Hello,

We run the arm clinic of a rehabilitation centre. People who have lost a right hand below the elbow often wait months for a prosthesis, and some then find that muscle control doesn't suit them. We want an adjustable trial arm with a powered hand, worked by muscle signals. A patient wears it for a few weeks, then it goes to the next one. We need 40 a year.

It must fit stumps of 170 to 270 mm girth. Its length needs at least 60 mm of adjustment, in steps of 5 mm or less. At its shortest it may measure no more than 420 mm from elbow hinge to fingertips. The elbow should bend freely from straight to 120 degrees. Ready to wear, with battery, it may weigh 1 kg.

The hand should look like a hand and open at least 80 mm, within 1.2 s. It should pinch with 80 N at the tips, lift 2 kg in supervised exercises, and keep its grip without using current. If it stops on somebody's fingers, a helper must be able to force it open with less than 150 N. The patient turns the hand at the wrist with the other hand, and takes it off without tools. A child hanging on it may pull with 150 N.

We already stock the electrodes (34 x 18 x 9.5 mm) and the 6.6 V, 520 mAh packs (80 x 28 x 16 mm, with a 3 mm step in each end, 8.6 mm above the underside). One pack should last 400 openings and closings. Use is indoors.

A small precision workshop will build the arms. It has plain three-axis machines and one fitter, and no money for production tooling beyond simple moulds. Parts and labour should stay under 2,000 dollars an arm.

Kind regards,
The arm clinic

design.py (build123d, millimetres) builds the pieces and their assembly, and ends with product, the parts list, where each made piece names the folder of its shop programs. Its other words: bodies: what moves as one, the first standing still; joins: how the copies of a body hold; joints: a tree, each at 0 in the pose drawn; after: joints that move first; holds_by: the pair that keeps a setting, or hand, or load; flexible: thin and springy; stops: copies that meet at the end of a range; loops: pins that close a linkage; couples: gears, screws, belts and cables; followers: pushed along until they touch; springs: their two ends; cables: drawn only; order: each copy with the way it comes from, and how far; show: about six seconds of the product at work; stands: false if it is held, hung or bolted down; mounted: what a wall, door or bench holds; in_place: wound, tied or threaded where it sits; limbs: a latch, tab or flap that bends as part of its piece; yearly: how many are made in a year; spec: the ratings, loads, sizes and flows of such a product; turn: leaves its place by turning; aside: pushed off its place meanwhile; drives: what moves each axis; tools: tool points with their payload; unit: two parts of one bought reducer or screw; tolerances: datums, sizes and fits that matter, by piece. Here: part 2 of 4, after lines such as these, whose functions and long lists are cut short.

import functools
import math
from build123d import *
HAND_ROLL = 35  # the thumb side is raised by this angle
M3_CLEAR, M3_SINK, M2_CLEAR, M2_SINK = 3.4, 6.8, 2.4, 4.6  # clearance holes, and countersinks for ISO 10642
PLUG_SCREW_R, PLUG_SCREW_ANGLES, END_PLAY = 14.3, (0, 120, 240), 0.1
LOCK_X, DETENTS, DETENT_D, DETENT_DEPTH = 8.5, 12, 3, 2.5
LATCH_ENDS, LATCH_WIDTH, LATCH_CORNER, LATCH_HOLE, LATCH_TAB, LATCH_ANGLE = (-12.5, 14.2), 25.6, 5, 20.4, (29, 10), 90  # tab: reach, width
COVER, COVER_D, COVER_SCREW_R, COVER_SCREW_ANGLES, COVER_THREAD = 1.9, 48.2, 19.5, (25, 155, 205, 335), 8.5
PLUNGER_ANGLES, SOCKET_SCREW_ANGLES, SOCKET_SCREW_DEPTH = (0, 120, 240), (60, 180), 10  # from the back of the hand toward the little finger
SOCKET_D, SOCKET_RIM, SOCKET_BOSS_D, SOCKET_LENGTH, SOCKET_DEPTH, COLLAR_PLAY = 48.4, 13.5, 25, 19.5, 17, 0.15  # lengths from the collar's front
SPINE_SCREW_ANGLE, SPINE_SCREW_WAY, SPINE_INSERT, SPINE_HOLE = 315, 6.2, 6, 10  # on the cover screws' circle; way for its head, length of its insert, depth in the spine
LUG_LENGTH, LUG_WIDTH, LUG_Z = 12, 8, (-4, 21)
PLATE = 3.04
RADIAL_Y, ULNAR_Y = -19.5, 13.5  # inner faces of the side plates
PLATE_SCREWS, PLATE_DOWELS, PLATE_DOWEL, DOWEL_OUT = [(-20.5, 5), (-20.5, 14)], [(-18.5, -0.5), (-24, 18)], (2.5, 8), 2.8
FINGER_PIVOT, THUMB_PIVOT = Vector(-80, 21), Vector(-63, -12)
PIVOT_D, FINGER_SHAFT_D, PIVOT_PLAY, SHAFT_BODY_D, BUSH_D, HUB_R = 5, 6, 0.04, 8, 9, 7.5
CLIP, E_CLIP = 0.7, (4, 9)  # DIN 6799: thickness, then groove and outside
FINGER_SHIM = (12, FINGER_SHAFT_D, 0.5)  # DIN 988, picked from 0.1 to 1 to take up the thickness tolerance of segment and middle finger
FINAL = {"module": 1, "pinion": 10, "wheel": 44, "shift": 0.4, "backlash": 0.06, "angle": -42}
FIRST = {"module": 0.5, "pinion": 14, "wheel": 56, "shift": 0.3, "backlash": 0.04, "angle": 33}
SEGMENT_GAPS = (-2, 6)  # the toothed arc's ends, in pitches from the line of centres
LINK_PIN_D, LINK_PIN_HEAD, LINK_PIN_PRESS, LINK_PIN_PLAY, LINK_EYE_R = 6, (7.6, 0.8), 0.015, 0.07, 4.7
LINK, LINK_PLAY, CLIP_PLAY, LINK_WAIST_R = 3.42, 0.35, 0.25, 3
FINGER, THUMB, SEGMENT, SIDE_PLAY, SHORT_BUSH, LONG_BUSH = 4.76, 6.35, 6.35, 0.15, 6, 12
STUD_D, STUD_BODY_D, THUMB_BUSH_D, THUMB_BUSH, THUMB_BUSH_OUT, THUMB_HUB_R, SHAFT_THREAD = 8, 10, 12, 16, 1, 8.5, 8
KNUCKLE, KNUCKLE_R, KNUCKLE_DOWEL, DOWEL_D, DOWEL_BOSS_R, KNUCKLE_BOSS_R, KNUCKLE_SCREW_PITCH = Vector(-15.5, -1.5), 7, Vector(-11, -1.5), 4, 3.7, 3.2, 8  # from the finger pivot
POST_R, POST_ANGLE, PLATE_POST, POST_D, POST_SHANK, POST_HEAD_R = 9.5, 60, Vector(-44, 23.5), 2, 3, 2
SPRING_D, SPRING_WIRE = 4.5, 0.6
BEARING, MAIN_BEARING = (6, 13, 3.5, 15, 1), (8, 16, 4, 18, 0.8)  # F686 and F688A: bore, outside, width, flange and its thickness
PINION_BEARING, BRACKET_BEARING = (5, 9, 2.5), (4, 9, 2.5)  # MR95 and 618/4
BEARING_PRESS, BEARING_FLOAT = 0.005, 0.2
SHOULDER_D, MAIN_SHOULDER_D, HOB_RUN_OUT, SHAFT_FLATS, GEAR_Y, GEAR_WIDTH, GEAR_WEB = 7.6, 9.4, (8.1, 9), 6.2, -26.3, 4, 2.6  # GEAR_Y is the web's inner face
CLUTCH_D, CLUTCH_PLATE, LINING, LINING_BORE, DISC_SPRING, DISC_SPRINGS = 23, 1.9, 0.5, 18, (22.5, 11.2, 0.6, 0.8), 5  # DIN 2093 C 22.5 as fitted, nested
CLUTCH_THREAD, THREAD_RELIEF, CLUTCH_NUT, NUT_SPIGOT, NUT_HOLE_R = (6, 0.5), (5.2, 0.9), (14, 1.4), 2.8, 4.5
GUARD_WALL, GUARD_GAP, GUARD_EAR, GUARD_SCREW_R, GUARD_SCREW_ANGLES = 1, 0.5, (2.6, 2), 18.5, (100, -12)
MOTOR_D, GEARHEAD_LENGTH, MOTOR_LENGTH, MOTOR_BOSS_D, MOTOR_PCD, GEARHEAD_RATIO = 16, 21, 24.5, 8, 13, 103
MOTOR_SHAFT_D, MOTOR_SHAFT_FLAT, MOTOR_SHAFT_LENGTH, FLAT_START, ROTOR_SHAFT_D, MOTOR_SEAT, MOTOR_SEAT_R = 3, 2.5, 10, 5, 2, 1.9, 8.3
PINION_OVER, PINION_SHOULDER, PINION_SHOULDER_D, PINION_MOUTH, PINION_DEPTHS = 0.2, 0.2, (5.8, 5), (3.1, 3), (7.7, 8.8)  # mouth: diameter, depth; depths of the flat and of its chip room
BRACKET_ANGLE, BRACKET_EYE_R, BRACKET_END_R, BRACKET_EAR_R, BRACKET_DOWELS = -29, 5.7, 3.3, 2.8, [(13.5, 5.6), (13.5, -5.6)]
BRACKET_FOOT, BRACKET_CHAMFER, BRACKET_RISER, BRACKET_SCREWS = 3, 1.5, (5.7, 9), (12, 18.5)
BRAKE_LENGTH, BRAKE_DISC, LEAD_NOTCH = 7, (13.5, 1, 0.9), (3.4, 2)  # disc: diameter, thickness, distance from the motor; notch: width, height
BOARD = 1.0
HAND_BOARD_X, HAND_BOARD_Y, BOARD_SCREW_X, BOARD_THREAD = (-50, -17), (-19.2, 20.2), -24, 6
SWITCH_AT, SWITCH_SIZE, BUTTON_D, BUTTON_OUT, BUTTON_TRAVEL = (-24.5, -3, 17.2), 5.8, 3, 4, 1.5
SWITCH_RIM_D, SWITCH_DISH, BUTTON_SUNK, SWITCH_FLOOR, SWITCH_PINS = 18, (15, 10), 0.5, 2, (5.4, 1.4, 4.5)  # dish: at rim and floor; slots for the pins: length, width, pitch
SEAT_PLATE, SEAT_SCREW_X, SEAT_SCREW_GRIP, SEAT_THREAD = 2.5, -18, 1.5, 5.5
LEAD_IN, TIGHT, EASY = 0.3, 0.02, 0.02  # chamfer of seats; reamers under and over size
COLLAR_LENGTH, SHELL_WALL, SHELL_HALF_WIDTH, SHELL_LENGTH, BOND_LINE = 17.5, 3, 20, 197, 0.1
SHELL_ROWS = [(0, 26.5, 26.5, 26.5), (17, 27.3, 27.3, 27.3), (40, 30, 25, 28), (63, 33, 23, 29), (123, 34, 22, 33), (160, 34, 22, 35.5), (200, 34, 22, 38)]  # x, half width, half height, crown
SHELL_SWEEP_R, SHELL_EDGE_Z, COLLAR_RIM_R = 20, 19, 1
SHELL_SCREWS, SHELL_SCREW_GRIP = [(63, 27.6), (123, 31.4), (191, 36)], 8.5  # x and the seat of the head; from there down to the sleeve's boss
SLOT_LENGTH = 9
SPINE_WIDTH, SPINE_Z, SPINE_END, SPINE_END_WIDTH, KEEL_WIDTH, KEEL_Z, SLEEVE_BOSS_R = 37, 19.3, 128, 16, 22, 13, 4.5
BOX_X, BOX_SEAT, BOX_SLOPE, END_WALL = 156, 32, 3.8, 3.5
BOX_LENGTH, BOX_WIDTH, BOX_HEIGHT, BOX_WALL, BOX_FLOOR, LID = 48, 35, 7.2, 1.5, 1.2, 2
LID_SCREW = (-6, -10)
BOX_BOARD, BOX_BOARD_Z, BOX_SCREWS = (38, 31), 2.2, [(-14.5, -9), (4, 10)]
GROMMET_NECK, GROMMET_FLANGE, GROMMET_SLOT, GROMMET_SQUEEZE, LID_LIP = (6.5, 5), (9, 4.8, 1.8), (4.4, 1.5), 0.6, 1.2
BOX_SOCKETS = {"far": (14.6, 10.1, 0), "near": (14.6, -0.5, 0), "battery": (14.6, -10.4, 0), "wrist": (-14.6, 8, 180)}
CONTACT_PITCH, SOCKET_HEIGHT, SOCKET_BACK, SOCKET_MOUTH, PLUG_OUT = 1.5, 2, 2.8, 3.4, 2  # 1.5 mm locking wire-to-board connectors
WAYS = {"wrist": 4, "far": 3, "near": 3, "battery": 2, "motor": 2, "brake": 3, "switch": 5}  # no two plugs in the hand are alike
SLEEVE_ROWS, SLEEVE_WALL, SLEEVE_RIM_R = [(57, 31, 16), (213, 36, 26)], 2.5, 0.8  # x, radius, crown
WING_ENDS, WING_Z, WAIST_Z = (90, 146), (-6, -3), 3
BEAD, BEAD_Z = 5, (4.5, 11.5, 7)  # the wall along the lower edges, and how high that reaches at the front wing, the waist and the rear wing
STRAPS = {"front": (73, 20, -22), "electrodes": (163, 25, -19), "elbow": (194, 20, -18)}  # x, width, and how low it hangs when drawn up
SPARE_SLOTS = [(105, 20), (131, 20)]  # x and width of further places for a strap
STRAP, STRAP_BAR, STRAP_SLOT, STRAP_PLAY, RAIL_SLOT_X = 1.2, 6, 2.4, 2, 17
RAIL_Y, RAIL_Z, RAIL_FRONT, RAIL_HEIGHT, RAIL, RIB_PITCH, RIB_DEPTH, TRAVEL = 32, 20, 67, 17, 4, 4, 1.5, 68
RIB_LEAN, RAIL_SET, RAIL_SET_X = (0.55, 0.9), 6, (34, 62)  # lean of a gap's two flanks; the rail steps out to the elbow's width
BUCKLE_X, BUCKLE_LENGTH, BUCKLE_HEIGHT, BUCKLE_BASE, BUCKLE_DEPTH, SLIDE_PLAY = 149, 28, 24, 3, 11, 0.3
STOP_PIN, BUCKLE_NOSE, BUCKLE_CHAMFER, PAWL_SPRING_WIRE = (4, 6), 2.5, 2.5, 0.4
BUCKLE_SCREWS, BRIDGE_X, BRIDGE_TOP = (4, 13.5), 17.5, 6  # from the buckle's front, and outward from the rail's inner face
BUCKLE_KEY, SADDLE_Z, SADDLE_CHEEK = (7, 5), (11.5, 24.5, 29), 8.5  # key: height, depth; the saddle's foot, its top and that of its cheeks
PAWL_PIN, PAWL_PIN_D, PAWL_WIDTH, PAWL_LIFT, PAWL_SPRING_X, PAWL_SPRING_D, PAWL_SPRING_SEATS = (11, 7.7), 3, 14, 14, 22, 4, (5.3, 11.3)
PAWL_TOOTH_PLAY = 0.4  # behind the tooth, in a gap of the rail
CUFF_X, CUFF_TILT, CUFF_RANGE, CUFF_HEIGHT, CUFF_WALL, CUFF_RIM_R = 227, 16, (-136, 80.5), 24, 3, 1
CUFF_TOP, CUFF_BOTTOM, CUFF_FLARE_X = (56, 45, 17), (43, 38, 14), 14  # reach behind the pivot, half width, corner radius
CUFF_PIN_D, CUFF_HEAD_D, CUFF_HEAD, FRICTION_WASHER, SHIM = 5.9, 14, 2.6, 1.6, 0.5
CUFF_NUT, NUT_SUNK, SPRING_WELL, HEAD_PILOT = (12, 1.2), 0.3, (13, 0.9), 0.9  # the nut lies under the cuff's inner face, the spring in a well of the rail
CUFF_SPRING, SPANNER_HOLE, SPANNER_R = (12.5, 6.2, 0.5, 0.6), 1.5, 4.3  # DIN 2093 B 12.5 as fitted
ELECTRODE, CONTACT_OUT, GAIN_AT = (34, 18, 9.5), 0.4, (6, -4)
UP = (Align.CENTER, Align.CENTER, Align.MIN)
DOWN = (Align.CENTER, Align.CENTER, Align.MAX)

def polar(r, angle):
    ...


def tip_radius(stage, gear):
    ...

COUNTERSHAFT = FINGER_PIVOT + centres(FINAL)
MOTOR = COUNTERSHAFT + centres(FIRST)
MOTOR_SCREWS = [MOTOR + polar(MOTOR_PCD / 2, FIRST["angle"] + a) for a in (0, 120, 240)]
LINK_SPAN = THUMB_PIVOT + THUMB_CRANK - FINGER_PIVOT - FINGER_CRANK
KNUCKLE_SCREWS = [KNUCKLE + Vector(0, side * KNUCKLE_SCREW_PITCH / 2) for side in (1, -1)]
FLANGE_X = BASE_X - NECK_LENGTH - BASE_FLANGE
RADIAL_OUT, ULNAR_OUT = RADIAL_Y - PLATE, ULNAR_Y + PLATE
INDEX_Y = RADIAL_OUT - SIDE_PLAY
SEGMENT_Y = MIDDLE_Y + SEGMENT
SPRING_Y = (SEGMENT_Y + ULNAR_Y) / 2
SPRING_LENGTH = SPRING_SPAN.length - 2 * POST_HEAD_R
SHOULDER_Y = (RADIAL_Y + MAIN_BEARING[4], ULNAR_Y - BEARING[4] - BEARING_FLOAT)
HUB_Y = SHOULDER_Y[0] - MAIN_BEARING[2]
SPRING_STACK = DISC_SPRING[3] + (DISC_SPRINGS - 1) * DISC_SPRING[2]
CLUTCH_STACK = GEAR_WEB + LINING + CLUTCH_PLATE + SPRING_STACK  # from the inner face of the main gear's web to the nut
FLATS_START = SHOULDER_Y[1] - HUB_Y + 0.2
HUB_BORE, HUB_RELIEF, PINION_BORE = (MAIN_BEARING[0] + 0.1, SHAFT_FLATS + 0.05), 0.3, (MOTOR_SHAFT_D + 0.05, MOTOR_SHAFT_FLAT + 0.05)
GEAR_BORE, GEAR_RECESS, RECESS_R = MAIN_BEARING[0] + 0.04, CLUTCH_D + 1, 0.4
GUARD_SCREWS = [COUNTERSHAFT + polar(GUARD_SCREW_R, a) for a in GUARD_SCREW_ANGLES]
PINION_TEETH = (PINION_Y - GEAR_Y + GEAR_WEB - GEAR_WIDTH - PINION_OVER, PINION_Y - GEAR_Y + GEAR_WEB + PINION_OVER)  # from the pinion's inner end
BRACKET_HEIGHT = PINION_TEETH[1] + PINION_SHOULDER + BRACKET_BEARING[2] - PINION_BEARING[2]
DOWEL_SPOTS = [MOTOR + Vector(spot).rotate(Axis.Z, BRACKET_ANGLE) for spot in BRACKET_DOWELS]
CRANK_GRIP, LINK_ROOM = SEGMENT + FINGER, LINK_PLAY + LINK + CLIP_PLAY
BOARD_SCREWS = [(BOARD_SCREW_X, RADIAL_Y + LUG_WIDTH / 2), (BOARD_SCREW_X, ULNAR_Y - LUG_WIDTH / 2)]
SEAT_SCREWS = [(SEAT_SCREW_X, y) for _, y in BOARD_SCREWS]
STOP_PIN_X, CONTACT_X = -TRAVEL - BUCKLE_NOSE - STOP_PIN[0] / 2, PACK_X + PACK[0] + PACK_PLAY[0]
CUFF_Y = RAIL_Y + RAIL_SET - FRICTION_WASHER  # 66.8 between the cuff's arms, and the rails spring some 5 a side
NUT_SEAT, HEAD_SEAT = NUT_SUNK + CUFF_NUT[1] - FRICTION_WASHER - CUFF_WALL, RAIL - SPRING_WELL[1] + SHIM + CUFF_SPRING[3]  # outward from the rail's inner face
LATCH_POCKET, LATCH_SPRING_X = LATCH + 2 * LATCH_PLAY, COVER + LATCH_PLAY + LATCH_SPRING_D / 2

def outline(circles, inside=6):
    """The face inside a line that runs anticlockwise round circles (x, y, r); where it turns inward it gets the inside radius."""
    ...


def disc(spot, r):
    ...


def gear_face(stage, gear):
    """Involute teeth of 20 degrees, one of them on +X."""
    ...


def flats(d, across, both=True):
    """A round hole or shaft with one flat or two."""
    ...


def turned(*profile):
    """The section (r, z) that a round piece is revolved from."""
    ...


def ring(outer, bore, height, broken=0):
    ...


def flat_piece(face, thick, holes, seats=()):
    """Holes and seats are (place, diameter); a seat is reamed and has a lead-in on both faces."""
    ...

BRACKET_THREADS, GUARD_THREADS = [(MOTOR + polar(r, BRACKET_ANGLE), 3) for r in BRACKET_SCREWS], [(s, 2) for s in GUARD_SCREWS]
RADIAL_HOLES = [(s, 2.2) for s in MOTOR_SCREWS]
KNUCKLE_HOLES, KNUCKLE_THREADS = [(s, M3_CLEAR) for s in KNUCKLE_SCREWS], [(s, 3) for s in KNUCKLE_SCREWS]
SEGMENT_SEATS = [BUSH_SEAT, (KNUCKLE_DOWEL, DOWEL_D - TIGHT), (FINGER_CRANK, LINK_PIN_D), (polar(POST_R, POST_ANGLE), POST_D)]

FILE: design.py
def segment_blank():
    """Outline before hobbing: hub, knuckle, spring post and the arc for the teeth."""
    a, b = (FINAL["angle"] + k * 360 / FINAL["wheel"] for k in SEGMENT_GAPS)
    tip = tip_radius(FINAL, "wheel")
    with BuildSketch() as blank:
        add(outline([disc(polar(16, a + 3), 3), disc(polar(16, b - 3), 3), disc(polar(POST_R, POST_ANGLE), 3), (0, 0, HUB_R), *(disc(s, KNUCKLE_BOSS_R) for s in KNUCKLE_SCREWS), (0, 0, HUB_R)]))
        with BuildLine():
            Polyline(polar(tip, b), polar(16, b), polar(16, a), polar(tip, a))
            ThreePointArc(polar(tip, a), polar(tip, (a + b) / 2), polar(tip, b))
        make_face()
    return blank.sketch.face()


def make_finger_segment():
    with BuildPart() as part:
        add(flat_piece(segment_blank(), SEGMENT, KNUCKLE_HOLES, SEGMENT_SEATS))
        extrude(gear_face(FINAL, "wheel").rotate(Axis.Z, FINAL["angle"] + 180 / FINAL["wheel"]), SEGMENT, mode=Mode.INTERSECT)
    return part.part


LINK_EYES = [(Vector(x, 0), LINK_PIN_D + LINK_PIN_PLAY) for x in (0, LINK_SPAN.length)]


def link_outline():
    """Its waist clears the thumb's bush when the hand is open."""
    (near, far), waist = (disc(spot, LINK_EYE_R) for spot, _ in LINK_EYES), (LINK_SPAN.length / 2, 0, LINK_WAIST_R)
    return outline([near, waist, far, waist], 20)


def make_link():
    return flat_piece(link_outline(), LINK, [], LINK_EYES)


def link_pin_profile(grip):
    """Z runs from the face under the head to the clip."""
    r, head, high = (LINK_PIN_D + LINK_PIN_PRESS) / 2, LINK_PIN_HEAD[0] / 2, LINK_PIN_HEAD[1]
    return [(0, -high), (head - 0.2, -high), (head, 0.2 - high), (head, 0), (r, 0), *clip_end(r, grip + LINK_ROOM, E_CLIP[0])]


def make_link_pin():
    """Hardened and ground pin, pressed right through the thumb up to its head; a clip beyond the link keeps both on. 660 N tilt it in its seat with 125 MPa, and the greased eye bears 40."""
    with BuildPart() as part:
        revolve(turned(*link_pin_profile(THUMB)), Axis.Z)
    return part.part


def make_crank_pin():
    """As the link pin, but through the steel segment and the middle finger, which it tilts in with 50 MPa."""
    with BuildPart() as part:
        revolve(turned(*link_pin_profile(CRANK_GRIP)), Axis.Z)
    return part.part


def clip_end(r, at, d):
    """A journal's end with the groove for a DIN 6799 clip of the size d."""
    far = at + CLIP + 0.05
    return [(r, at), (d / 2, at), (d / 2, far), (r, far), (r, far + 0.8), (r - 0.4, far + 1.2), (0, far + 1.2)]


def plate_end(shoulder_d):
    """A shaft's end in the side plate; it stops short of the outer face, so that the screw draws the shoulder tight."""
    r = (PIVOT_D - PIVOT_PLAY) / 2
    return [(0, 0.15 - PLATE), (r - 0.3, 0.15 - PLATE), (r, 0.45 - PLATE), (r, 0), (shoulder_d / 2, 0)]


def finger_shaft_profile():
    r, body = (FINGER_SHAFT_D - PIVOT_PLAY) / 2, ULNAR_Y - SEGMENT_Y - FINGER_SHIM[2] - END_PLAY
    return [*plate_end(SHAFT_BODY_D), (SHAFT_BODY_D / 2, body), (r, body), *clip_end(r, ULNAR_Y - INDEX_Y + SHORT_BUSH + END_PLAY, E_CLIP[0])]


def thumb_stud_profile():
    """It spans both side plates, which so take the link's 660 N in their planes."""
    r, pilot, body, bush, span = (STUD_D - PIVOT_PLAY) / 2, (PIVOT_D - PIVOT_PLAY) / 2, STUD_BODY_D / 2, THUMB_BUSH + 2 * END_PLAY, ULNAR_Y - RADIAL_Y - END_PLAY
    return [*plate_end(2 * r - 2 * LEAD_IN), (r, LEAD_IN), (r, bush), (body, bush), (body, span), (pilot, span), (pilot, span + PLATE - LEAD_IN), (pilot - LEAD_IN, span + PLATE), (0, span + PLATE)]


def tapped_shaft(profile):
    with BuildPart() as part:
        revolve(turned(*profile), Axis.Z)
        with Locations((0, 0, profile[0][1])):
            Cylinder(1.5, SHAFT_THREAD, align=UP, mode=Mode.SUBTRACT)
    return part.part


def make_finger_shaft():
    return tapped_shaft(finger_shaft_profile())


def make_thumb_stud():
    return tapped_shaft(thumb_stud_profile())


def post_profile():
    r, head, neck = POST_D / 2 - 0.015, POST_HEAD_R, SPRING_Y - SEGMENT_Y
    return [(0, -POST_SHANK), (r - 0.2, -POST_SHANK), (r, 0.4 - POST_SHANK), (r, 0), (head, 0), (head, neck - 0.5), (1, neck - 0.5), (1, neck + 0.5), (head, neck + 0.5), (head, neck + 1), (head - 0.3, neck + 1.3), (0, neck + 1.3)]


def make_spring_post():
    with BuildPart() as part:
        revolve(turned(*post_profile()), Axis.Z)
    return part.part


def make_compensation_spring():
    """Tension spring that pulls the fingers toward open and so keeps the play out of the gears; its coils are drawn as a tube, without the hooks."""
    return ring(SPRING_D, SPRING_D - 2 * SPRING_WIRE, SPRING_LENGTH)


def countershaft_profile():
    """Z is measured from the ulnar shoulder."""
    small, large, tip = (BEARING[0] + BEARING_PRESS) / 2, (MAIN_BEARING[0] + BEARING_PRESS) / 2, tip_radius(FINAL, "pinion")
    s, main, r, screw, relief = SHOULDER_D / 2, MAIN_SHOULDER_D / 2, MAIN_BEARING[0] / 2 - 0.01, CLUTCH_THREAD[0] / 2, THREAD_RELIEF[0] / 2
    a, b, shoulder, hub, nut = (SHOULDER_Y[1] - y for y in (SEGMENT_Y + 0.6, SEGMENT_Y - SEGMENT - 0.6, SHOULDER_Y[0], HUB_Y, GEAR_Y - CLUTCH_STACK))
    neck, end, waist, run_out = nut - SPRING_STACK - END_PLAY, nut + CLUTCH_NUT[1], HOB_RUN_OUT[0] / 2, b + HOB_RUN_OUT[1]
    return [(0, -BEARING[2]), (small - 0.4, -BEARING[2]), (small, 0.4 - BEARING[2]), (small, 0), (s, 0), (s, a), (tip, a), (tip, b), (waist, b), (waist, run_out), (main, run_out), (main, shoulder),
            (large, shoulder), (large, hub - 0.3), (r, hub), (r, neck), (screw, neck), (relief, neck), (relief, neck + THREAD_RELIEF[1]), (screw, neck + THREAD_RELIEF[1]), (screw, end - 0.3), (screw - 0.3, end), (0, end)]


def make_countershaft():
    """Pinion shaft; two hard flats key the clutch plates, and its end is threaded M6 x 0.5. The F688A takes 510 N at the fullest grip and 650 of its static 710 when the clutch slips; the F686 floats in its plate."""
    points = countershaft_profile()
    with BuildPart() as part:
        revolve(turned(*points), Axis.Z)
        with BuildSketch(Plane.XY.offset(points[6][1])):
            Circle(points[6][0] + 1)
            add(gear_face(FINAL, "pinion"), mode=Mode.SUBTRACT)
        extrude(amount=points[7][1] - points[6][1], mode=Mode.SUBTRACT)
        with Locations(*((0, side * (SHAFT_FLATS / 2 + 1), FLATS_START) for side in (1, -1))):
            Box(8, 2, 20, align=UP, mode=Mode.SUBTRACT)
    return part.part


def hub_profile():
    length = HUB_Y - GEAR_Y - LINING
    return [(SHAFT_FLATS / 2, 0), (MAIN_SHOULDER_D / 2 + 0.3, 0), (MAIN_SHOULDER_D / 2 + 0.3, HUB_RELIEF), (CLUTCH_D / 2, HUB_RELIEF), (CLUTCH_D / 2, length), (SHAFT_FLATS / 2, length)]


def make_clutch_hub():
    with BuildPart() as part:
        revolve(turned(*hub_profile()), Axis.Z)
        extrude(flats(*HUB_BORE), 5, mode=Mode.SUBTRACT)
        Cylinder(HUB_BORE[0] / 2, HUB_RELIEF, align=UP, mode=Mode.SUBTRACT)
    return part.part


def make_clutch_plate():
    with BuildPart() as part:
        Cylinder(CLUTCH_D / 2, CLUTCH_PLATE, align=UP)
        extrude(flats(*HUB_BORE), CLUTCH_PLATE, mode=Mode.SUBTRACT)
    return part.part


def make_disc_spring(outer, bore, thick, high):
    with BuildPart() as part:
        under = [(bore / 2, high - thick), (bore / 2 + 1, high - thick), (outer / 2 - 1, 0), (outer / 2, 0)]
        revolve(turned(*under, *((r, z + thick) for r, z in under[::-1])), Axis.Z)
    return part.part


def make_main_gear():
    """Runs free on the countershaft and drives it through the two greased linings: 2 x 0.09 x 2125 N x 10.3 mm = 3.9 N m, 30% over the motor's 3.0.
    At a friction of 0.08 it still holds 3.5 N m, and 0.05 of wear on each lining takes 5% off the springs' force. Its rim overhangs the clutch hub."""
    with BuildPart() as part:
        extrude(gear_face(FIRST, "wheel"), GEAR_WIDTH)
        with Locations((0, 0, GEAR_WEB)):
            Cylinder(GEAR_RECESS / 2, GEAR_WIDTH, align=UP, mode=Mode.SUBTRACT)
        fillet(part.edges().filter_by_position(Axis.Z, GEAR_WEB, GEAR_WEB).filter_by(GeomType.CIRCLE), RECESS_R)
        Hole(GEAR_BORE / 2)
    return part.part


def clutch_nut_profile():
    (d, high), spigot, screw = CLUTCH_NUT, DISC_SPRING[1] / 2 - 0.05, CLUTCH_THREAD[0] / 2
    return [(screw, -NUT_SPIGOT), (spigot, -NUT_SPIGOT), (spigot, 0), (d / 2, 0), (d / 2, high - 0.5), (d / 2 - 0.5, high), (screw, high)]


def make_clutch_nut():
    """Ring nut, set against a torque wrench to 3.7 to 4 N m after running in; its spigot guides the disc springs, and two holes take a pin spanner."""
    with BuildPart() as part:
        revolve(turned(*clutch_nut_profile()), Axis.Z)
        with Locations(*((side * NUT_HOLE_R, 0, CLUTCH_NUT[1]) for side in (1, -1))):
            Hole(SPANNER_HOLE / 2, SPANNER_HOLE)
    return part.part


def make_gear_guard():
    """Cover that stands on the radial plate and keeps the inner hand off main gear, clutch and pinion, and their grease in."""
    gear, pinion, clutch = tip_radius(FIRST, "wheel") + GUARD_GAP, BRACKET_EYE_R + SLIDE_PLAY, CLUTCH_D / 2 + GUARD_GAP
    roof, springs, dome = (RADIAL_OUT - GEAR_Y + high + GUARD_GAP for high in (GEAR_WEB, CLUTCH_STACK - 0.3, CLUTCH_STACK + CLUTCH_NUT[1]))
    with BuildPart() as part:
        with Locations(*GUARD_SCREWS):
            Cylinder(GUARD_EAR[0] + 1, GUARD_EAR[1], align=UP)
            Hole(1.2)
        for wall, mode in ((GUARD_WALL, Mode.ADD), (0, Mode.SUBTRACT)):
            extrude(outline([disc(COUNTERSHAFT, gear + wall), disc(MOTOR, pinion + wall)]), roof + wall, dir=(0, 0, 1), mode=mode)
            if wall:
                fillet(part.edges().group_by(Axis.Z)[-1], wall)
            with Locations(COUNTERSHAFT):
                Cylinder(clutch + wall, springs + 0.7 * wall, align=UP, mode=mode)
            with Locations(COUNTERSHAFT + Vector(0, 0, springs + 0.7 * wall)):
                Cone(clutch + wall, CLUTCH_NUT[0] / 2 + GUARD_GAP + wall / 4, dome - springs + 0.3 * wall, align=UP, mode=mode)
        extrude(Pos(MOTOR) * Rot(0, 0, BRACKET_ANGLE) * bracket_outline(SLIDE_PLAY + 0.1), BRACKET_HEIGHT + GUARD_GAP, dir=(0, 0, 1), mode=Mode.SUBTRACT)
        for spot, r in [(THUMB_PIVOT, 3.9), *((s, 2.3) for s in MOTOR_SCREWS)]:  # over the screws' heads
            with Locations(spot):
                Cylinder(r, 2.5, align=UP, mode=Mode.SUBTRACT)
    return part.part


def pinion_profile():
    (start, stop), tip, (inner, outer) = PINION_TEETH, tip_radius(FIRST, "pinion"), (d / 2 for d in PINION_SHOULDER_D)
    near, far, seat, shoulder = (PINION_BEARING[0] + BEARING_PRESS) / 2, (BRACKET_BEARING[0] - EASY) / 2, PINION_BEARING[2], stop + PINION_SHOULDER
    end = shoulder + BRACKET_BEARING[2]
    return [(0, 0), (near - LEAD_IN, 0), (near, LEAD_IN), (near, seat), (inner, seat), (inner, start), (tip, start), (tip, stop),
            (outer, stop), (outer, shoulder), (far, shoulder), (far, end - LEAD_IN), (far - LEAD_IN, end), (0, end)]


CHIP_ROOM = (Vector(0, (PINION_BORE[1] - PINION_BORE[0]) / 2), PINION_BORE[1] - 0.05)


def make_motor_pinion():
    """Runs in two ball bearings of its own, which take the 230 N on its teeth: 85 of a static 170 in the plate, 145 of 225 in the bracket.
    The gearhead's shaft is bonded in its flatted bore once both are seated, and so carries torque only."""
    points = pinion_profile()
    with BuildPart() as part:
        revolve(turned(*points), Axis.Z)
        with BuildSketch(Plane.XY.offset(PINION_TEETH[0])):
            Circle(points[6][0] + 1)
            add(gear_face(FIRST, "pinion"), mode=Mode.SUBTRACT)
        extrude(amount=PINION_TEETH[1] - PINION_TEETH[0], mode=Mode.SUBTRACT)
        Cylinder(PINION_MOUTH[0] / 2, PINION_MOUTH[1], align=UP, mode=Mode.SUBTRACT)
        extrude(flats(*PINION_BORE, False), PINION_DEPTHS[0], mode=Mode.SUBTRACT)
        with Locations(CHIP_ROOM[0]):
            Cylinder(CHIP_ROOM[1] / 2, PINION_DEPTHS[1], align=UP, mode=Mode.SUBTRACT)
    return part.part


def bracket_outline(play=0):
    left, right = ((*spot, BRACKET_EAR_R + play) for spot in BRACKET_DOWELS)
    return outline([(0, 0, BRACKET_EYE_R + play), right, (BRACKET_SCREWS[-1], 0, BRACKET_END_R + play), left])


BRACKET_SEATS, BRACKET_BORE = [(Vector(spot), PLATE_DOWEL[0] + EASY) for spot in BRACKET_DOWELS], BRACKET_BEARING[1] - 0.01


def make_pinion_bracket():
    """Carries the pinion's outer bearing. Two dowels through the radial plate set it in line with the inner bearing and with the motor seat."""
    relief = BRACKET_HEIGHT - BRACKET_BEARING[2]
    with BuildPart() as part:
        add(flat_piece(bracket_outline(), BRACKET_HEIGHT, [(Vector(x, 0), M3_CLEAR) for x in BRACKET_SCREWS]))
        with Locations((BRACKET_RISER[0], 0, 0)):
            Box(20, 20, relief, align=(Align.MAX, Align.CENTER, Align.MIN), mode=Mode.SUBTRACT)
        with Locations((BRACKET_RISER[1], 0, BRACKET_FOOT)):
            Box(20, 20, BRACKET_HEIGHT, align=(Align.MIN, Align.CENTER, Align.MIN), mode=Mode.SUBTRACT)
        with Locations(Pos(BRACKET_RISER[1], 0, BRACKET_HEIGHT) * Rot(0, 45, 0)):  # clears the inner hand
            Box(BRACKET_CHAMFER * math.sqrt(2), 20, BRACKET_CHAMFER * math.sqrt(2), mode=Mode.SUBTRACT)
        for spot, d in [(Vector(0, 0, relief), BRACKET_BORE), *BRACKET_SEATS]:
            with Locations(Plane(spot, z_dir=(0, 0, -1))):
                CounterSinkHole(d / 2, d / 2 + LEAD_IN, counter_sink_angle=90)
    return part.part


MOTOR_SEAT_HOLES, MOTOR_SEAT_SEATS = [*RADIAL_HOLES, (BRACKET_THREADS[0][0], M3_CLEAR)], [(MOTOR, MOTOR_BOSS_D), *((s, PLATE_DOWEL[0] + EASY) for s in DOWEL_SPOTS)]


def motor_seat_outline():
    return outline([disc(MOTOR, MOTOR_SEAT_R), *(disc(s, 3) for s in DOWEL_SPOTS[::-1])])


def make_motor_seat():
    """Lies between gearhead and radial plate on the bracket's dowels, and centres the gearhead's boss behind the pinion's inner bearing."""
    return flat_piece(motor_seat_outline(), MOTOR_SEAT, MOTOR_SEAT_HOLES, MOTOR_SEAT_SEATS)


def make_gearhead():
    with BuildPart() as part:
        Cylinder(MOTOR_D / 2, GEARHEAD_LENGTH, align=DOWN)
        Cylinder(MOTOR_BOSS_D / 2 - 0.01, 2, align=UP)
        Hole(MOTOR_SHAFT_D / 2 + 0.03)
        with Locations(*(s - MOTOR for s in MOTOR_SCREWS)):
            Cylinder(1, 4, align=DOWN, mode=Mode.SUBTRACT)
    return part.part


def make_gearhead_shaft():
    with BuildPart() as part:
        Cylinder(MOTOR_SHAFT_D / 2, GEARHEAD_LENGTH - 6.2, align=DOWN)
        Cylinder(MOTOR_SHAFT_D / 2, FLAT_START, align=UP)
        extrude(flats(MOTOR_SHAFT_D, MOTOR_SHAFT_FLAT, False), MOTOR_SHAFT_LENGTH)
    return part.part


def make_motor_can():
    with BuildPart() as part:
        Cylinder(MOTOR_D / 2, MOTOR_LENGTH, align=DOWN)
        chamfer(part.edges().sort_by(Axis.Z)[0], 0.5)
        with Locations((0, 0, -3)):
            Cylinder(6.7, MOTOR_LENGTH - 6, align=DOWN, mode=Mode.SUBTRACT)
        Hole(ROTOR_SHAFT_D / 2 + 0.03)
    return part.part


def make_motor_rotor():
    with BuildPart() as part:
        with Locations((0, 0, 6)):
            Cylinder(ROTOR_SHAFT_D / 2, 6 + MOTOR_LENGTH + BRAKE_DISC[2] + BRAKE_DISC[1], align=DOWN)
        with Locations((0, 0, -3.1)):
            Cylinder(6.5, MOTOR_LENGTH - 6.2, align=DOWN)
    return part.part


def make_brake():
    """Friction brake on the motor's back, fitted by the motor's maker. Springs press its armature on the disc and its coil lifts it off, so it lets go under any load and
    only rubs if the supply fails. It holds 15 mN m, where the clutch passes 9.5 at most; armature, springs and coil are left out."""
    d, thick, gap = BRAKE_DISC
    with BuildPart() as part:
        Cylinder(MOTOR_D / 2, BRAKE_LENGTH, align=DOWN)
        chamfer(part.edges().sort_by(Axis.Z)[0], 0.8)
        Cylinder(ROTOR_SHAFT_D / 2 + 0.5, gap, align=DOWN, mode=Mode.SUBTRACT)
        with Locations((0, 0, 0.05 - gap)):
            Cylinder(d / 2 + 0.25, thick + 0.1, align=DOWN, mode=Mode.SUBTRACT)
    return part.part


def make_brake_disc():
    return ring(BRAKE_DISC[0], ROTOR_SHAFT_D, BRAKE_DISC[1])


def make_bearing_outer(bore, outside, width, flange_d=0, flange=0):
    with BuildPart() as part:
        Cylinder(outside / 2, width, align=UP)
        if flange:
            Cylinder(flange_d / 2, flange, align=UP)
        Hole(bore / 2 + 1.15)
    return part.part


def make_bearing_inner(bore, outside, width, *flange):
    return ring(bore + 2.2, bore, width, 0.15)


def make_hand_board():
    with BuildPart() as part:
        with BuildSketch():
            with Locations((sum(HAND_BOARD_X) / 2, sum(HAND_BOARD_Y) / 2)):
                RectangleRounded(HAND_BOARD_X[1] - HAND_BOARD_X[0], HAND_BOARD_Y[1] - HAND_BOARD_Y[0], 1)
            with Locations(*BOARD_SCREWS):
                Circle(1.1, mode=Mode.SUBTRACT)
        extrude(amount=BOARD)
    return part.part


def make_switch_seat():
    """Bridges the two lugs at the back of the hand, away from all that is gripped. The button stands 0.5 under its rim, and the dish's floor stops the finger at the end of the travel."""
    (x, y, z), top, pocket = SWITCH_AT, LUG_Z[1], SWITCH_SIZE + 2 * BOND_LINE
    tip = z + SWITCH_SIZE + BUTTON_OUT
    with BuildPart() as part:
        with BuildSketch(Plane.XY.offset(top)):
            with Locations((FLANGE_X - SLIDE_PLAY, (RADIAL_Y + ULNAR_Y) / 2)):
                RectangleRounded(LUG_LENGTH - SLIDE_PLAY, ULNAR_Y - RADIAL_Y - 2 * SLIDE_PLAY, 1.5, align=(Align.MAX, Align.CENTER))
        extrude(amount=SEAT_PLATE)
        with Locations((x, y, top)):
            Cylinder(SWITCH_RIM_D / 2, tip + BUTTON_SUNK - top, align=UP)
            Box(pocket + 2 * SWITCH_FLOOR, pocket + 2 * SWITCH_FLOOR, top - z + SWITCH_FLOOR, align=DOWN)
        fillet(part.edges().group_by(Axis.Z)[-1], 0.8)
        with Locations((x, y, tip - BUTTON_TRAVEL)):
            Cone(SWITCH_DISH[1] / 2, SWITCH_DISH[0] / 2, BUTTON_TRAVEL + BUTTON_SUNK, align=UP, mode=Mode.SUBTRACT)
        with Locations(SWITCH_AT):
            Box(pocket, pocket, 2 * SWITCH_SIZE, align=UP, mode=Mode.SUBTRACT)
            with GridLocations(0, SWITCH_PINS[2], 1, 2):
                Box(*SWITCH_PINS[:2], SWITCH_FLOOR, align=DOWN, mode=Mode.SUBTRACT)
        with Locations(*((*spot, top + SEAT_PLATE) for spot in SEAT_SCREWS)):
            CounterBoreHole(M2_CLEAR / 2, 2.1, SEAT_PLATE - SEAT_SCREW_GRIP)
    return part.part


def make_switch():
    with BuildPart() as part:
        Box(SWITCH_SIZE, SWITCH_SIZE, SWITCH_SIZE, align=UP)
        with Locations((0, 0, SWITCH_SIZE)):
            Cylinder(BUTTON_D / 2 + 0.05, 2.5 + BUTTON_TRAVEL, align=DOWN, mode=Mode.SUBTRACT)
    return part.part


def make_switch_button():
    with BuildPart() as part:
        Cylinder(BUTTON_D / 2, 2.5 + BUTTON_OUT, align=UP)
        fillet(part.edges().sort_by(Axis.Z)[-1], 0.6)
    return part.part


def make_board_socket(ways):
    """Its mouth faces +X; the slot in its roof takes the plug's key."""
    width = 3.85 + CONTACT_PITCH * ways
    with BuildPart() as part:
        with Locations(((SOCKET_MOUTH - SOCKET_BACK) / 2, 0)):
            Box(SOCKET_BACK + SOCKET_MOUTH, width, SOCKET_HEIGHT, align=UP)
        with Locations((SOCKET_MOUTH, 0, 0.3)):
            Box(8, width - 2, SOCKET_HEIGHT - 0.6, align=UP, mode=Mode.SUBTRACT)
            Box(6, 1.5, SOCKET_HEIGHT, align=UP, mode=Mode.SUBTRACT)
    return part.part

def make_lead_plug(ways):
    with BuildPart() as part:
        with Locations((SOCKET_MOUTH + PLUG_OUT, 0, 0.3)):
            Box(4 + PLUG_OUT, 1.9 + CONTACT_PITCH * ways, SOCKET_HEIGHT - 0.6, align=(Align.MAX, Align.CENTER, Align.MIN))
            Box(3 + PLUG_OUT, 1.5, SOCKET_HEIGHT - 0.3, align=(Align.MAX, Align.CENTER, Align.MIN))
    return part.part


# ---- Forearm. Shell and sleeve are built in the arm's frame.
def oval_loft(rows, wall=0):
    return Solid.make_loft([Wire(Edge.make_ellipse(a - wall, b - wall, Plane((x, 0, crown - b), x_dir=(0, 1, 0), z_dir=(1, 0, 0)), 0, 360)) for x, a, b, crown in rows])


def box_plane():
    return Plane(Location((BOX_X, 0, BOX_SEAT), (0, -BOX_SLOPE, 0)))


def lead_notches(length, width=None):
    """Ways for the four leads through the ends of the box, as the faces that are cut upward."""
    return [Pos(math.copysign(length / 2, x), y) * Rectangle(2 * END_WALL + 4, width or CONTACT_PITCH * WAYS[name] + 1, mode=Mode.PRIVATE).face() for name, (x, y, _) in BOX_SOCKETS.items()]


def spine():
    """Fills the shell's arch down to the sleeve and a keel, from the wrist socket's back to the second screw: it carries the 4.7 N m of hand and payload."""
    half = [(KEEL_WIDTH / 2, KEEL_Z), (SPINE_WIDTH / 2, SPINE_Z), (SPINE_WIDTH / 2, SPINE_Z + 20)]
    with BuildPart() as part:
        with BuildSketch(Plane.YZ.offset(SOCKET_RIM)):
            Polygon(*half, *((-y, z) for y, z in half[::-1]), align=None)
        extrude(amount=SPINE_END - SOCKET_RIM)
        with BuildSketch():  # it narrows behind the first screw, as the moment falls
            flank = [(0, SPINE_WIDTH / 2 + 1), (SHELL_SCREWS[0][0], SPINE_WIDTH / 2 + 1), (SPINE_END + 1, SPINE_END_WIDTH / 2)]
            Polygon(*((x, -y) for x, y in flank), *flank[::-1], align=None)
        extrude(amount=SPINE_Z + 20, mode=Mode.INTERSECT)
        add(oval_loft(SHELL_ROWS, SHELL_WALL / 2), mode=Mode.INTERSECT)
        add(sleeve_body(-SLIDE_PLAY, SLEEVE_ROWS[0][0] - 0.5), mode=Mode.SUBTRACT)
        with Locations(*((x, 0, head - SHELL_SCREW_GRIP) for x, head in SHELL_SCREWS[:2])):
            Cylinder(SLEEVE_BOSS_R + SLIDE_PLAY, 10, align=DOWN, mode=Mode.SUBTRACT)
    return part.part


def make_shell():
    """Collar and dorsal shell, with a seat and two end walls for the junction box."""
    seat, bore, sweep_end = box_plane(), SOCKET_D / 2 + COLLAR_PLAY, COLLAR_LENGTH + SHELL_SWEEP_R
    with BuildPart() as part:
        add(oval_loft(SHELL_ROWS))
        fillet(part.faces().sort_by(Axis.X)[0].edges(), COLLAR_RIM_R)
        add(oval_loft(SHELL_ROWS, SHELL_WALL) & Box(400, 100, 100, align=(Align.MIN, Align.CENTER, Align.CENTER), mode=Mode.PRIVATE).translate((COLLAR_LENGTH + 0.5, 0, 0)), mode=Mode.SUBTRACT)
        with BuildSketch(Plane.XZ):  # open below, behind the collar
            with BuildLine():
                Polyline((COLLAR_LENGTH, SHELL_EDGE_Z - SHELL_SWEEP_R), (COLLAR_LENGTH, -40), (210, -40), (210, SHELL_EDGE_Z), (sweep_end, SHELL_EDGE_Z))
                RadiusArc((sweep_end, SHELL_EDGE_Z), (COLLAR_LENGTH, SHELL_EDGE_Z - SHELL_SWEEP_R), -SHELL_SWEEP_R)
            make_face()
        extrude(amount=50, both=True, mode=Mode.SUBTRACT)
        with BuildSketch():  # seen from above: parallel sides and a round end
            add(outline([(-5, -35, 1), (sweep_end - 16, -34, 1), (sweep_end + 2, 1 - SHELL_HALF_WIDTH, 1), (SHELL_LENGTH - 16, 16 - SHELL_HALF_WIDTH, 16),
                         (SHELL_LENGTH - 16, SHELL_HALF_WIDTH - 16, 16), (sweep_end + 2, SHELL_HALF_WIDTH - 1, 1), (sweep_end - 16, 34, 1), (-5, 35, 1)], 25))
        extrude(amount=60, both=True, mode=Mode.INTERSECT)
        with Locations(Plane.YZ):
            Cylinder(bore, SOCKET_RIM, align=UP, mode=Mode.SUBTRACT)
            Cylinder(bore - 2, COLLAR_LENGTH + 1, align=UP, mode=Mode.SUBTRACT)
            Cone(bore + 0.6, bore, 0.6, align=UP, mode=Mode.SUBTRACT)
        add(spine())
        with Locations(Rot(-HAND_ROLL - SPINE_SCREW_ANGLE, 0, 0) * Pos(SOCKET_RIM, 0, COVER_SCREW_R) * Rot(0, -90, 0)):  # for an M3 heat-set insert
            CounterBoreHole(M3_CLEAR / 2, 2, SPINE_INSERT + 1, SPINE_HOLE)
        with Locations(*(Rot(-HAND_ROLL - a, 0, 0) * Pos(LOCK_X, 0, SHELL_ROWS[0][1] + 0.2) for a in SOCKET_SCREW_ANGLES)):
            CounterSinkHole(M3_CLEAR / 2, M3_SINK / 2, 5, 90)
        with Locations(Rot(-HAND_ROLL - LATCH_ANGLE, 0, 0)):  # notch for the latch's tab, which also clocks the socket
            Box(2 * (COVER + LATCH_POCKET + SLIDE_PLAY), LATCH_TAB[1] + 2 * SLIDE_PLAY, LATCH_TAB[0], align=UP, mode=Mode.SUBTRACT)
        with Locations(seat):
            Box(BOX_LENGTH + 2 * END_WALL, BOX_WIDTH + 1, 2.5, align=DOWN)
            Box(BOX_LENGTH + 2 * END_WALL - 1, 2 * SHELL_HALF_WIDTH + 2, 10, align=UP, mode=Mode.SUBTRACT)
        with BuildSketch(seat):
            with Locations(*((side * (BOX_LENGTH + END_WALL + 0.6) / 2, 0) for side in (1, -1))):
                RectangleRounded(END_WALL, BOX_WIDTH - 1, 1)
        extrude(amount=BOX_HEIGHT + LID - 0.5)
        with BuildSketch(seat.offset(BOX_BOARD_Z + BOARD)):
            add(lead_notches(BOX_LENGTH + END_WALL))
        extrude(amount=10, mode=Mode.SUBTRACT)
        with Locations(seat):
            with Locations(*BOX_SCREWS):
                Cylinder(3.5, 4.5, align=DOWN)
                CounterBoreHole(1.1, 1.5, 3, 5)
        for k, (x, head) in enumerate(SHELL_SCREWS):
            with Locations((x, 0, head)):
                Cylinder(4, SHELL_SCREW_GRIP, align=DOWN)
                Hole(1.4, SHELL_SCREW_GRIP + 1)
            with BuildSketch(Plane.XY.offset(head)):
                with Locations((x, 0)):
                    SlotOverall(SLOT_LENGTH, 5.2) if k == 1 else Circle(2.6)
            extrude(amount=3, mode=Mode.SUBTRACT)
    return part.part


def make_box():
    with BuildPart() as part:
        with BuildSketch():
            RectangleRounded(BOX_LENGTH, BOX_WIDTH, 3)
        extrude(amount=BOX_HEIGHT)
        with BuildSketch(Plane.XY.offset(BOX_FLOOR)):
            RectangleRounded(BOX_LENGTH - 2 * BOX_WALL, BOX_WIDTH - 2 * BOX_WALL, 3 - BOX_WALL)
        extrude(amount=BOX_HEIGHT, mode=Mode.SUBTRACT)
        with BuildSketch(Plane.XY.offset(BOX_HEIGHT - GROMMET_NECK[1])):
            add(lead_notches(BOX_LENGTH - END_WALL, GROMMET_NECK[0]))
        extrude(amount=BOX_HEIGHT, mode=Mode.SUBTRACT)
        with Locations((BOX_BOARD[0] / 2 - 1.5, 0)):
            Box(2, BOX_WIDTH - BOX_WALL, BOX_BOARD_Z, align=UP)  # ledge under the sockets
        with Locations(*BOX_SCREWS):
            Cylinder(2.6, BOX_BOARD_Z, align=UP)
            Hole(1.25)
        with Locations(LID_SCREW):
            Cylinder(2.4, BOX_HEIGHT - 1, align=UP)
            Hole(0.85)
    return part.part


def make_box_lid():
    with BuildPart() as part:
        with BuildSketch():
            RectangleRounded(BOX_LENGTH, BOX_WIDTH, 3)
        extrude(amount=LID)
        fillet(part.edges().group_by(Axis.Z)[-1], 1)
        with BuildSketch():
            for inset, mode in ((BOX_WALL + 0.2, Mode.ADD), (BOX_WALL + 1.4, Mode.SUBTRACT)):
                RectangleRounded(BOX_LENGTH - 2 * inset, BOX_WIDTH - 2 * inset, 1.3, mode=mode)
        extrude(amount=-LID_LIP)
        with Locations(LID_SCREW):
            Cylinder(3.6, 1, align=DOWN)
        with Locations((*LID_SCREW, LID)):
            CounterBoreHole(1.25, 2.3, 1.7)
    return part.part


def make_grommet():
    """Bonded on a lead: the lid squeezes its neck into the box's notch, and its flange takes a pull off the plug. The origin is on the lead, at the wall's inner face."""
    lead_z = BOX_BOARD_Z + BOARD + SOCKET_HEIGHT / 2
    with BuildPart() as part:
        with BuildSketch():
            with Locations((0, BOX_HEIGHT - GROMMET_NECK[1] / 2 - lead_z)):
                RectangleRounded(*(size + GROMMET_SQUEEZE for size in GROMMET_NECK), 0.4)
        extrude(amount=BOX_WALL)
        with BuildSketch():
            with Locations((0, BOX_FLOOR + GROMMET_FLANGE[1] / 2 - lead_z)):
                RectangleRounded(*GROMMET_FLANGE[:2], 0.8)
        extrude(amount=-GROMMET_FLANGE[2])
        with BuildSketch():
            SlotOverall(*GROMMET_SLOT)
        extrude(amount=GROMMET_FLANGE[2], both=True, mode=Mode.SUBTRACT)
    return part.part


def make_box_board():
    with BuildPart() as part:
        with BuildSketch():
            RectangleRounded(*BOX_BOARD, 1)
            with Locations(*BOX_SCREWS):
                Circle(1.1, mode=Mode.SUBTRACT)
            with Locations(LID_SCREW):
                Circle(2.7, mode=Mode.SUBTRACT)
        extrude(amount=BOARD)
    return part.part


def sleeve_row(x):
    (x0, *a), (x1, *b) = SLEEVE_ROWS
    return [u + (v - u) * (x - x0) / (x1 - x0) for u, v in zip(a, b)]


def sleeve_body(wall=0, front=SLEEVE_ROWS[0][0]):
    rows = [(x, *sleeve_row(x)) for x in (front, SLEEVE_ROWS[1][0])]
    return Solid.make_loft([Wire.make_circle(r - wall, Plane((x, 0, crown - r), x_dir=(0, 0, -1), z_dir=(1, 0, 0))) for x, r, crown in rows], True)


def on_wing(x, up):
    """The middle of the sleeve's bead, so far round from its lower edge: y, z, and the angle above the sleeve's axis."""
    r, crown = sleeve_row(x)
    middle, edge = r - SLEEVE_WALL + BEAD / 2, (WING_Z[0], WAIST_Z, WING_Z[1])[sum(x > end for end in WING_ENDS)]
    angle = math.degrees(math.asin((edge - crown + r) / middle) + up / middle)
    return polar(middle, angle).X, polar(middle, angle).Y + crown - r, angle


def make_sleeve():
    """Translucent stump sleeve, 57 to 67 across inside. It is open below, where three straps close it round a stump of 170 to 270 girth.
    Five pairs of slots let the straps follow the stump as the length is changed."""
    (front, rear), room, seat = (row[0] for row in SLEEVE_ROWS), sleeve_body(SLEEVE_WALL), RAIL_Y - BUCKLE_BASE
    with BuildPart() as part:
        add(sleeve_body())
        with BuildSketch(Plane.XZ, mode=Mode.PRIVATE) as low:  # bead along the lower edges
            Polygon((front - 1, -40), (rear + 1, -40), (rear + 1, BEAD_Z[2]), (WING_ENDS[1] + 2, BEAD_Z[2]), (WING_ENDS[1] - 2, BEAD_Z[1]),
                    (WING_ENDS[0] + 2, BEAD_Z[1]), (WING_ENDS[0] - 6, BEAD_Z[0]), (front - 1, BEAD_Z[0]), align=None)
        add(sleeve_body(SLEEVE_WALL - BEAD) & extrude(Plane.XZ * low.sketch_local, 50, both=True, mode=Mode.PRIVATE))
        with Locations((BUCKLE_X + BUCKLE_LENGTH / 2, 0, SADDLE_Z[0])):  # saddle for the buckles, with a cheek to each side of the shell
            Box(BUCKLE_LENGTH, 2 * seat, SADDLE_Z[1] - SADDLE_Z[0], align=UP)
            with GridLocations(0, 2 * seat - SADDLE_CHEEK, 1, 2):
                Box(BUCKLE_LENGTH, SADDLE_CHEEK, SADDLE_Z[2] - SADDLE_Z[0], align=UP)
        with Locations(*((x, 0, head - SHELL_SCREW_GRIP) for x, head in SHELL_SCREWS)):
            Cylinder(SLEEVE_BOSS_R, 9, align=DOWN)
        add(room, mode=Mode.SUBTRACT)
        with BuildSketch(Plane.XZ):  # from the side: the waist between the wings, and a round top at the elbow end
            add(outline([(front - 3, WING_Z[0] + 1, 1), (WING_ENDS[0] - 4, WING_Z[0] + 3, 3), (WING_ENDS[0], WAIST_Z + 1, 1), (WING_ENDS[1] - 7, WAIST_Z + 1, 1), (WING_ENDS[1] + 2, WING_Z[1] + 3, 3),
                         (rear - 3.5, WING_Z[1] + 3, 3), (rear - 13, 20, 12), (front - 3, 38, 1)], 4))
        extrude(amount=40, both=True, mode=Mode.INTERSECT)
        rims = [face for face in part.faces() if room.distance_to(face) < 0.01 and room.distance_to(face.position_at(0.5, 0.5)) > 0.01]
        fillet([edge for face in rims for edge in face.edges() if room.distance_to(edge @ 0.5) < 0.01], SLEEVE_RIM_R)  # the edges that lie on the skin
        for x, width, *_ in [*STRAPS.values(), *SPARE_SLOTS]:
            y, z, angle = on_wing(x, STRAP_BAR + STRAP_SLOT / 2)
            for side in (1, -1):
                with BuildSketch(Plane((x, side * y, z), x_dir=(1, 0, 0), z_dir=(0, side * polar(1, angle).X, polar(1, angle).Y))):
                    SlotOverall(width + STRAP_PLAY, STRAP_SLOT)
                extrude(amount=BEAD / 2 + 1, both=True, mode=Mode.SUBTRACT)
        with Locations(*((x, 0, head - SHELL_SCREW_GRIP) for x, head in SHELL_SCREWS)):
            CounterBoreHole(1.4, 1.75, 4, 10)
        with Locations(*((BUCKLE_X + BUCKLE_LENGTH / 2, side * seat, RAIL_Z) for side in (1, -1))):  # grooves for the buckles' keys
            Box(BUCKLE_LENGTH, 2 * BUCKLE_KEY[1], BUCKLE_KEY[0] + 2 * BOND_LINE, mode=Mode.SUBTRACT)
        with Locations(*(Plane((BUCKLE_X + x, side * (seat - BUCKLE_KEY[1]), RAIL_Z), z_dir=(0, side, 0)) for x in BUCKLE_SCREWS for side in (1, -1))):
            Cylinder(2, 6.5, align=DOWN, mode=Mode.SUBTRACT)
    return part.part


def make_strap(x, width, low):
    """Hook-and-loop strap, sewn round the bar of one wing, led round that of the other and closed back on itself."""
    y, z, angle = on_wing(x, STRAP_BAR / 2 - 0.3)
    eye = (BEAD + 1.4, STRAP_BAR + 1.8)
    foot = Vector(y, z) + polar(eye[1] / 2 + STRAP / 2 + 0.1, angle - 90)
    with BuildPart() as part:
        with BuildSketch(Plane.YZ):
            SlotArc(Edge.make_three_point_arc((-foot.X, foot.Y), (0, low + STRAP / 2), foot), STRAP)
            with Locations(*(Location((side * y, z), side * angle) for side in (1, -1))):
                RectangleRounded(*(size + 2 * STRAP for size in eye), 1 + STRAP)
                RectangleRounded(*eye, 1, mode=Mode.SUBTRACT)
        extrude(amount=width / 2, both=True)
    return part.part


# Rail, buckle and pawl: X runs from the buckle's front to the elbow, Z outward from the rail's inner face.
def make_rail():
    """Ladder rail that steps out to the elbow. The lug on its back ends the travel at the shortest length, a pin at the longest.
    From 24 of travel on, its slot is out of the buckle and takes the electrode band, which then stays 61 below the elbow."""
    front, pivot, gap, floor = RAIL_FRONT - BUCKLE_X, CUFF_X - BUCKLE_X, RIB_PITCH / 2, RAIL - RIB_DEPTH
    back = [(front - 1, 0), (RAIL_SET_X[0], 0), (RAIL_SET_X[1], RAIL_SET), (pivot + RAIL_HEIGHT, RAIL_SET)]
    with BuildPart() as part:
        with BuildSketch(Plane.XZ) as side:
            Polygon(*back, *((x, z + RAIL) for x, z in back[::-1]), align=None)
            fillet(side.vertices().filter_by_position(Axis.X, *RAIL_SET_X), 12)
            with Locations(*((-k * RIB_PITCH, 0) for k in range(TRAVEL // RIB_PITCH + 1))):
                Polygon((0, RAIL), (RIB_LEAN[0], floor), (gap + RIB_LEAN[1], floor), (gap, RAIL), align=None, mode=Mode.SUBTRACT)
        extrude(amount=RAIL_HEIGHT, both=True)
        with BuildSketch():
            add(outline([(front + 6, 6 - RAIL_HEIGHT / 2, 6), (pivot, 0, RAIL_HEIGHT / 2), (front + 6, RAIL_HEIGHT / 2 - 6, 6)]))
        extrude(amount=RAIL_SET + RAIL, mode=Mode.INTERSECT)
        with Locations((BUCKLE_LENGTH + 2, 0)):
            Box(4, 10, 2, align=DOWN)
        with BuildSketch():
            with Locations((RAIL_SLOT_X, 0)):
                SlotOverall(STRAPS["electrodes"][1] + STRAP_PLAY / 2, STRAP_SLOT)
        extrude(amount=RAIL, both=True, mode=Mode.SUBTRACT)
        with Locations((pivot, 0, RAIL_SET + RAIL)):
            CounterBoreHole(CUFF_PIN_D / 2 + 0.15, SPRING_WELL[0] / 2, SPRING_WELL[1])
        with Locations((STOP_PIN_X, 0)):
            Hole(STOP_PIN[0] / 2 + BOND_LINE)
    return part.part


def make_buckle():
    """The key on its back is bonded in the saddle, and takes the moment of 30 N across the longest rail with 6 MPa."""
    channel, cheek = RAIL_HEIGHT + 2 * SLIDE_PLAY, PAWL_WIDTH + 2 * SLIDE_PLAY
    with BuildPart() as part:
        with BuildSketch(Plane.XZ):
            add(outline([(1, 1 - BUCKLE_BASE, 1), (BUCKLE_LENGTH - 1, 1 - BUCKLE_BASE, 1), (BUCKLE_LENGTH - 2, BRIDGE_TOP - 1, 2), (*PAWL_PIN, BUCKLE_DEPTH - PAWL_PIN[1] + 0.5), (2, BRIDGE_TOP - 1, 2)]))
        extrude(amount=BUCKLE_HEIGHT / 2, both=True)
        with Locations(*(Pos(0, side * BUCKLE_HEIGHT / 2, -BUCKLE_BASE) * Rot(45, 0, 0) for side in (1, -1))):  # clears the sleeve
            Box(3 * BUCKLE_LENGTH, *[BUCKLE_CHAMFER * math.sqrt(2)] * 2, mode=Mode.SUBTRACT)
        with Locations((BUCKLE_LENGTH / 2, 0, -BUCKLE_BASE)):
            Box(BUCKLE_LENGTH, *BUCKLE_KEY, align=DOWN)
        chamfer(part.edges().group_by(Axis.Z)[0].filter_by(Axis.X), 0.5)
        with Locations((-BUCKLE_NOSE, 0, -SLIDE_PLAY)):  # meets the rail's stop pin
            Box(2 * BUCKLE_NOSE, 10, BUCKLE_BASE - SLIDE_PLAY, align=(Align.MIN, Align.CENTER, Align.MAX))
        with Locations((BUCKLE_LENGTH / 2, 0, -SLIDE_PLAY)):
            Box(BUCKLE_LENGTH, channel, RAIL + 2 * SLIDE_PLAY, align=UP, mode=Mode.SUBTRACT)
        with Locations((BRIDGE_X / 2, 0, 0)):
            Box(BRIDGE_X, cheek, 20, align=UP, mode=Mode.SUBTRACT)
        with Locations((BUCKLE_LENGTH / 2, 0, BRIDGE_TOP)):
            Box(BUCKLE_LENGTH, cheek, 20, align=UP, mode=Mode.SUBTRACT)
        with Locations((PAWL_SPRING_X, 0, PAWL_SPRING_SEATS[0])):
            Cylinder(PAWL_SPRING_D / 2 + 0.3, 5, align=UP, mode=Mode.SUBTRACT)
        with Locations(*((x, 0, -SLIDE_PLAY) for x in BUCKLE_SCREWS)):
            CounterSinkHole(M3_CLEAR / 2, M3_SINK / 2, BUCKLE_BASE + BUCKLE_KEY[1], 90)
        with Locations(Plane((PAWL_PIN[0], 0, PAWL_PIN[1]), z_dir=(0, 1, 0))):
            Hole(PAWL_PIN_D / 2 + BOND_LINE)
    return part.part


def make_pawl():
    """Rocker: pressing its tail lifts the tooth. The tooth's front is an arc about the pin and its back hooks under the rib, so that neither pull nor push on the rail lifts it."""
    (x, z), floor, back = PAWL_PIN, RAIL - RIB_DEPTH, RIB_PITCH / 2 - PAWL_TOOTH_PLAY
    tail, reach = BRIDGE_TOP + (BUCKLE_LENGTH - x) * math.tan(math.radians(PAWL_LIFT)), math.hypot(x - 0.05, z - RAIL)
    point, nose = ((x - math.sqrt(reach ** 2 - (z - level) ** 2), level) for level in (floor, z - 1))
    with BuildPart() as part:
        with BuildSketch(Plane.XZ) as side:
            with BuildLine():
                Polyline(point, (back + RIB_LEAN[1] - 0.1, floor), (back, RAIL), (back, RAIL + 0.6), (x, RAIL + 1), (x + 5, tail), (BUCKLE_LENGTH, tail), (BUCKLE_LENGTH, tail + 3.2), (x + 3, tail + 3.2), (3, z + 1.5), nose)
                RadiusArc(nose, point, -reach)
            make_face()
            fillet(side.vertices().sort_by(Axis.Y)[-2:], 1.2)
            with Locations(PAWL_PIN):
                Circle(z - RAIL - 0.5)
                Circle(PAWL_PIN_D / 2 + 0.15, mode=Mode.SUBTRACT)
        extrude(amount=PAWL_WIDTH / 2, both=True)
        with Locations((PAWL_SPRING_X, 0, PAWL_SPRING_SEATS[1])):
            Cylinder(PAWL_SPRING_D / 2 + 0.5, 3, align=DOWN, mode=Mode.SUBTRACT)
    return part.part


def make_pawl_spring():
    """Compression spring under the pawl's tail; its coils are drawn as a tube."""
    return ring(PAWL_SPRING_D, PAWL_SPRING_D - 2 * PAWL_SPRING_WIRE, PAWL_SPRING_SEATS[1] - PAWL_SPRING_SEATS[0])


def make_cuff():
    """U-shaped elbow cuff that widens behind its pivots and leans out. It turns on plain pivots, and follows the back of the upper arm from a straight elbow to a fully bent one."""
    half = CUFF_HEIGHT / 2
    with BuildPart() as part:
        for wall, mode in ((0, Mode.ADD), (CUFF_WALL, Mode.SUBTRACT)):
            for z, (reach, width, corner) in ((-half, CUFF_BOTTOM), (half, CUFF_TOP)):
                arm = [(-25, 4 - CUFF_Y, 4 - wall), (CUFF_FLARE_X, 4 - CUFF_Y, 4 - wall), (reach - corner, corner - width, corner - wall)]
                with BuildSketch(Plane.XY.offset(z)):
                    add(outline(arm + [(x, -y, r) for x, y, r in arm[::-1]], 8 + wall))
            loft(ruled=True, mode=mode)
        fillet(part.edges().group_by(Axis.Z)[-1], CUFF_RIM_R)
        chamfer(part.edges().group_by(Axis.Z)[0], 0.5)
        with BuildSketch(Plane.XZ):
            Circle(half)
            Rectangle(CUFF_TOP[0] + 1, CUFF_HEIGHT + 2, align=(Align.MIN, Align.CENTER))
            Circle(CUFF_PIN_D / 2 + 0.15, mode=Mode.SUBTRACT)
        extrude(amount=CUFF_TOP[1] + 1, both=True, mode=Mode.INTERSECT)
        with Locations(Plane.XZ):  # the pivots' nuts lie sunk on the skin side
            Cylinder(CUFF_NUT[0] / 2 + 0.2, 2 * (RAIL_Y + RAIL_SET + NUT_SEAT), mode=Mode.SUBTRACT)
    return part.part


def pivot_bush_profile():
    r, end = CUFF_PIN_D / 2, -HEAD_PILOT
    return [(M3_CLEAR / 2, end), (r - 0.3, end), (r, end + 0.3), (r, 0), (CUFF_HEAD_D / 2, 0), (CUFF_HEAD_D / 2, 1), (CUFF_HEAD_D / 2 - 1.6, CUFF_HEAD), (M3_SINK / 2, CUFF_HEAD), (M3_CLEAR / 2, CUFF_HEAD - (M3_SINK - M3_CLEAR) / 2)]


def make_pivot_bush():
    """Round head outside the rail; its pilot centres the disc spring and stops short of the nut, so that the screw sets 0.5 N m of friction a side."""
    with BuildPart() as part:
        revolve(turned(*pivot_bush_profile()), Axis.Z)
    return part.part


def pivot_nut_profile():
    (d, flange), r, end = CUFF_NUT, CUFF_PIN_D / 2, HEAD_SEAT - HEAD_PILOT - 0.4 - NUT_SEAT
    return [(1.5, end), (r - 0.3, end), (r, end - 0.3), (r, 0), (d / 2, 0), (d / 2, 0.4 - flange), (d / 2 - 0.4, -flange), (1.5, -flange)]


def make_pivot_nut():
    """Barrel nut on which the cuff turns; its thin flange lies under the cuff's inner face."""
    with BuildPart() as part:
        revolve(turned(*pivot_nut_profile()), Axis.Z)
        with Locations(*((side * SPANNER_R, 0) for side in (1, -1))):
            Hole(SPANNER_HOLE / 2)
    return part.part


# ---- Electrodes and tray
def electrode_face(less=0):
    with BuildSketch() as plan:
        RectangleRounded(ELECTRODE[0] - 2 * less, ELECTRODE[1] - 2 * less, 4 - less)
    return plan.sketch
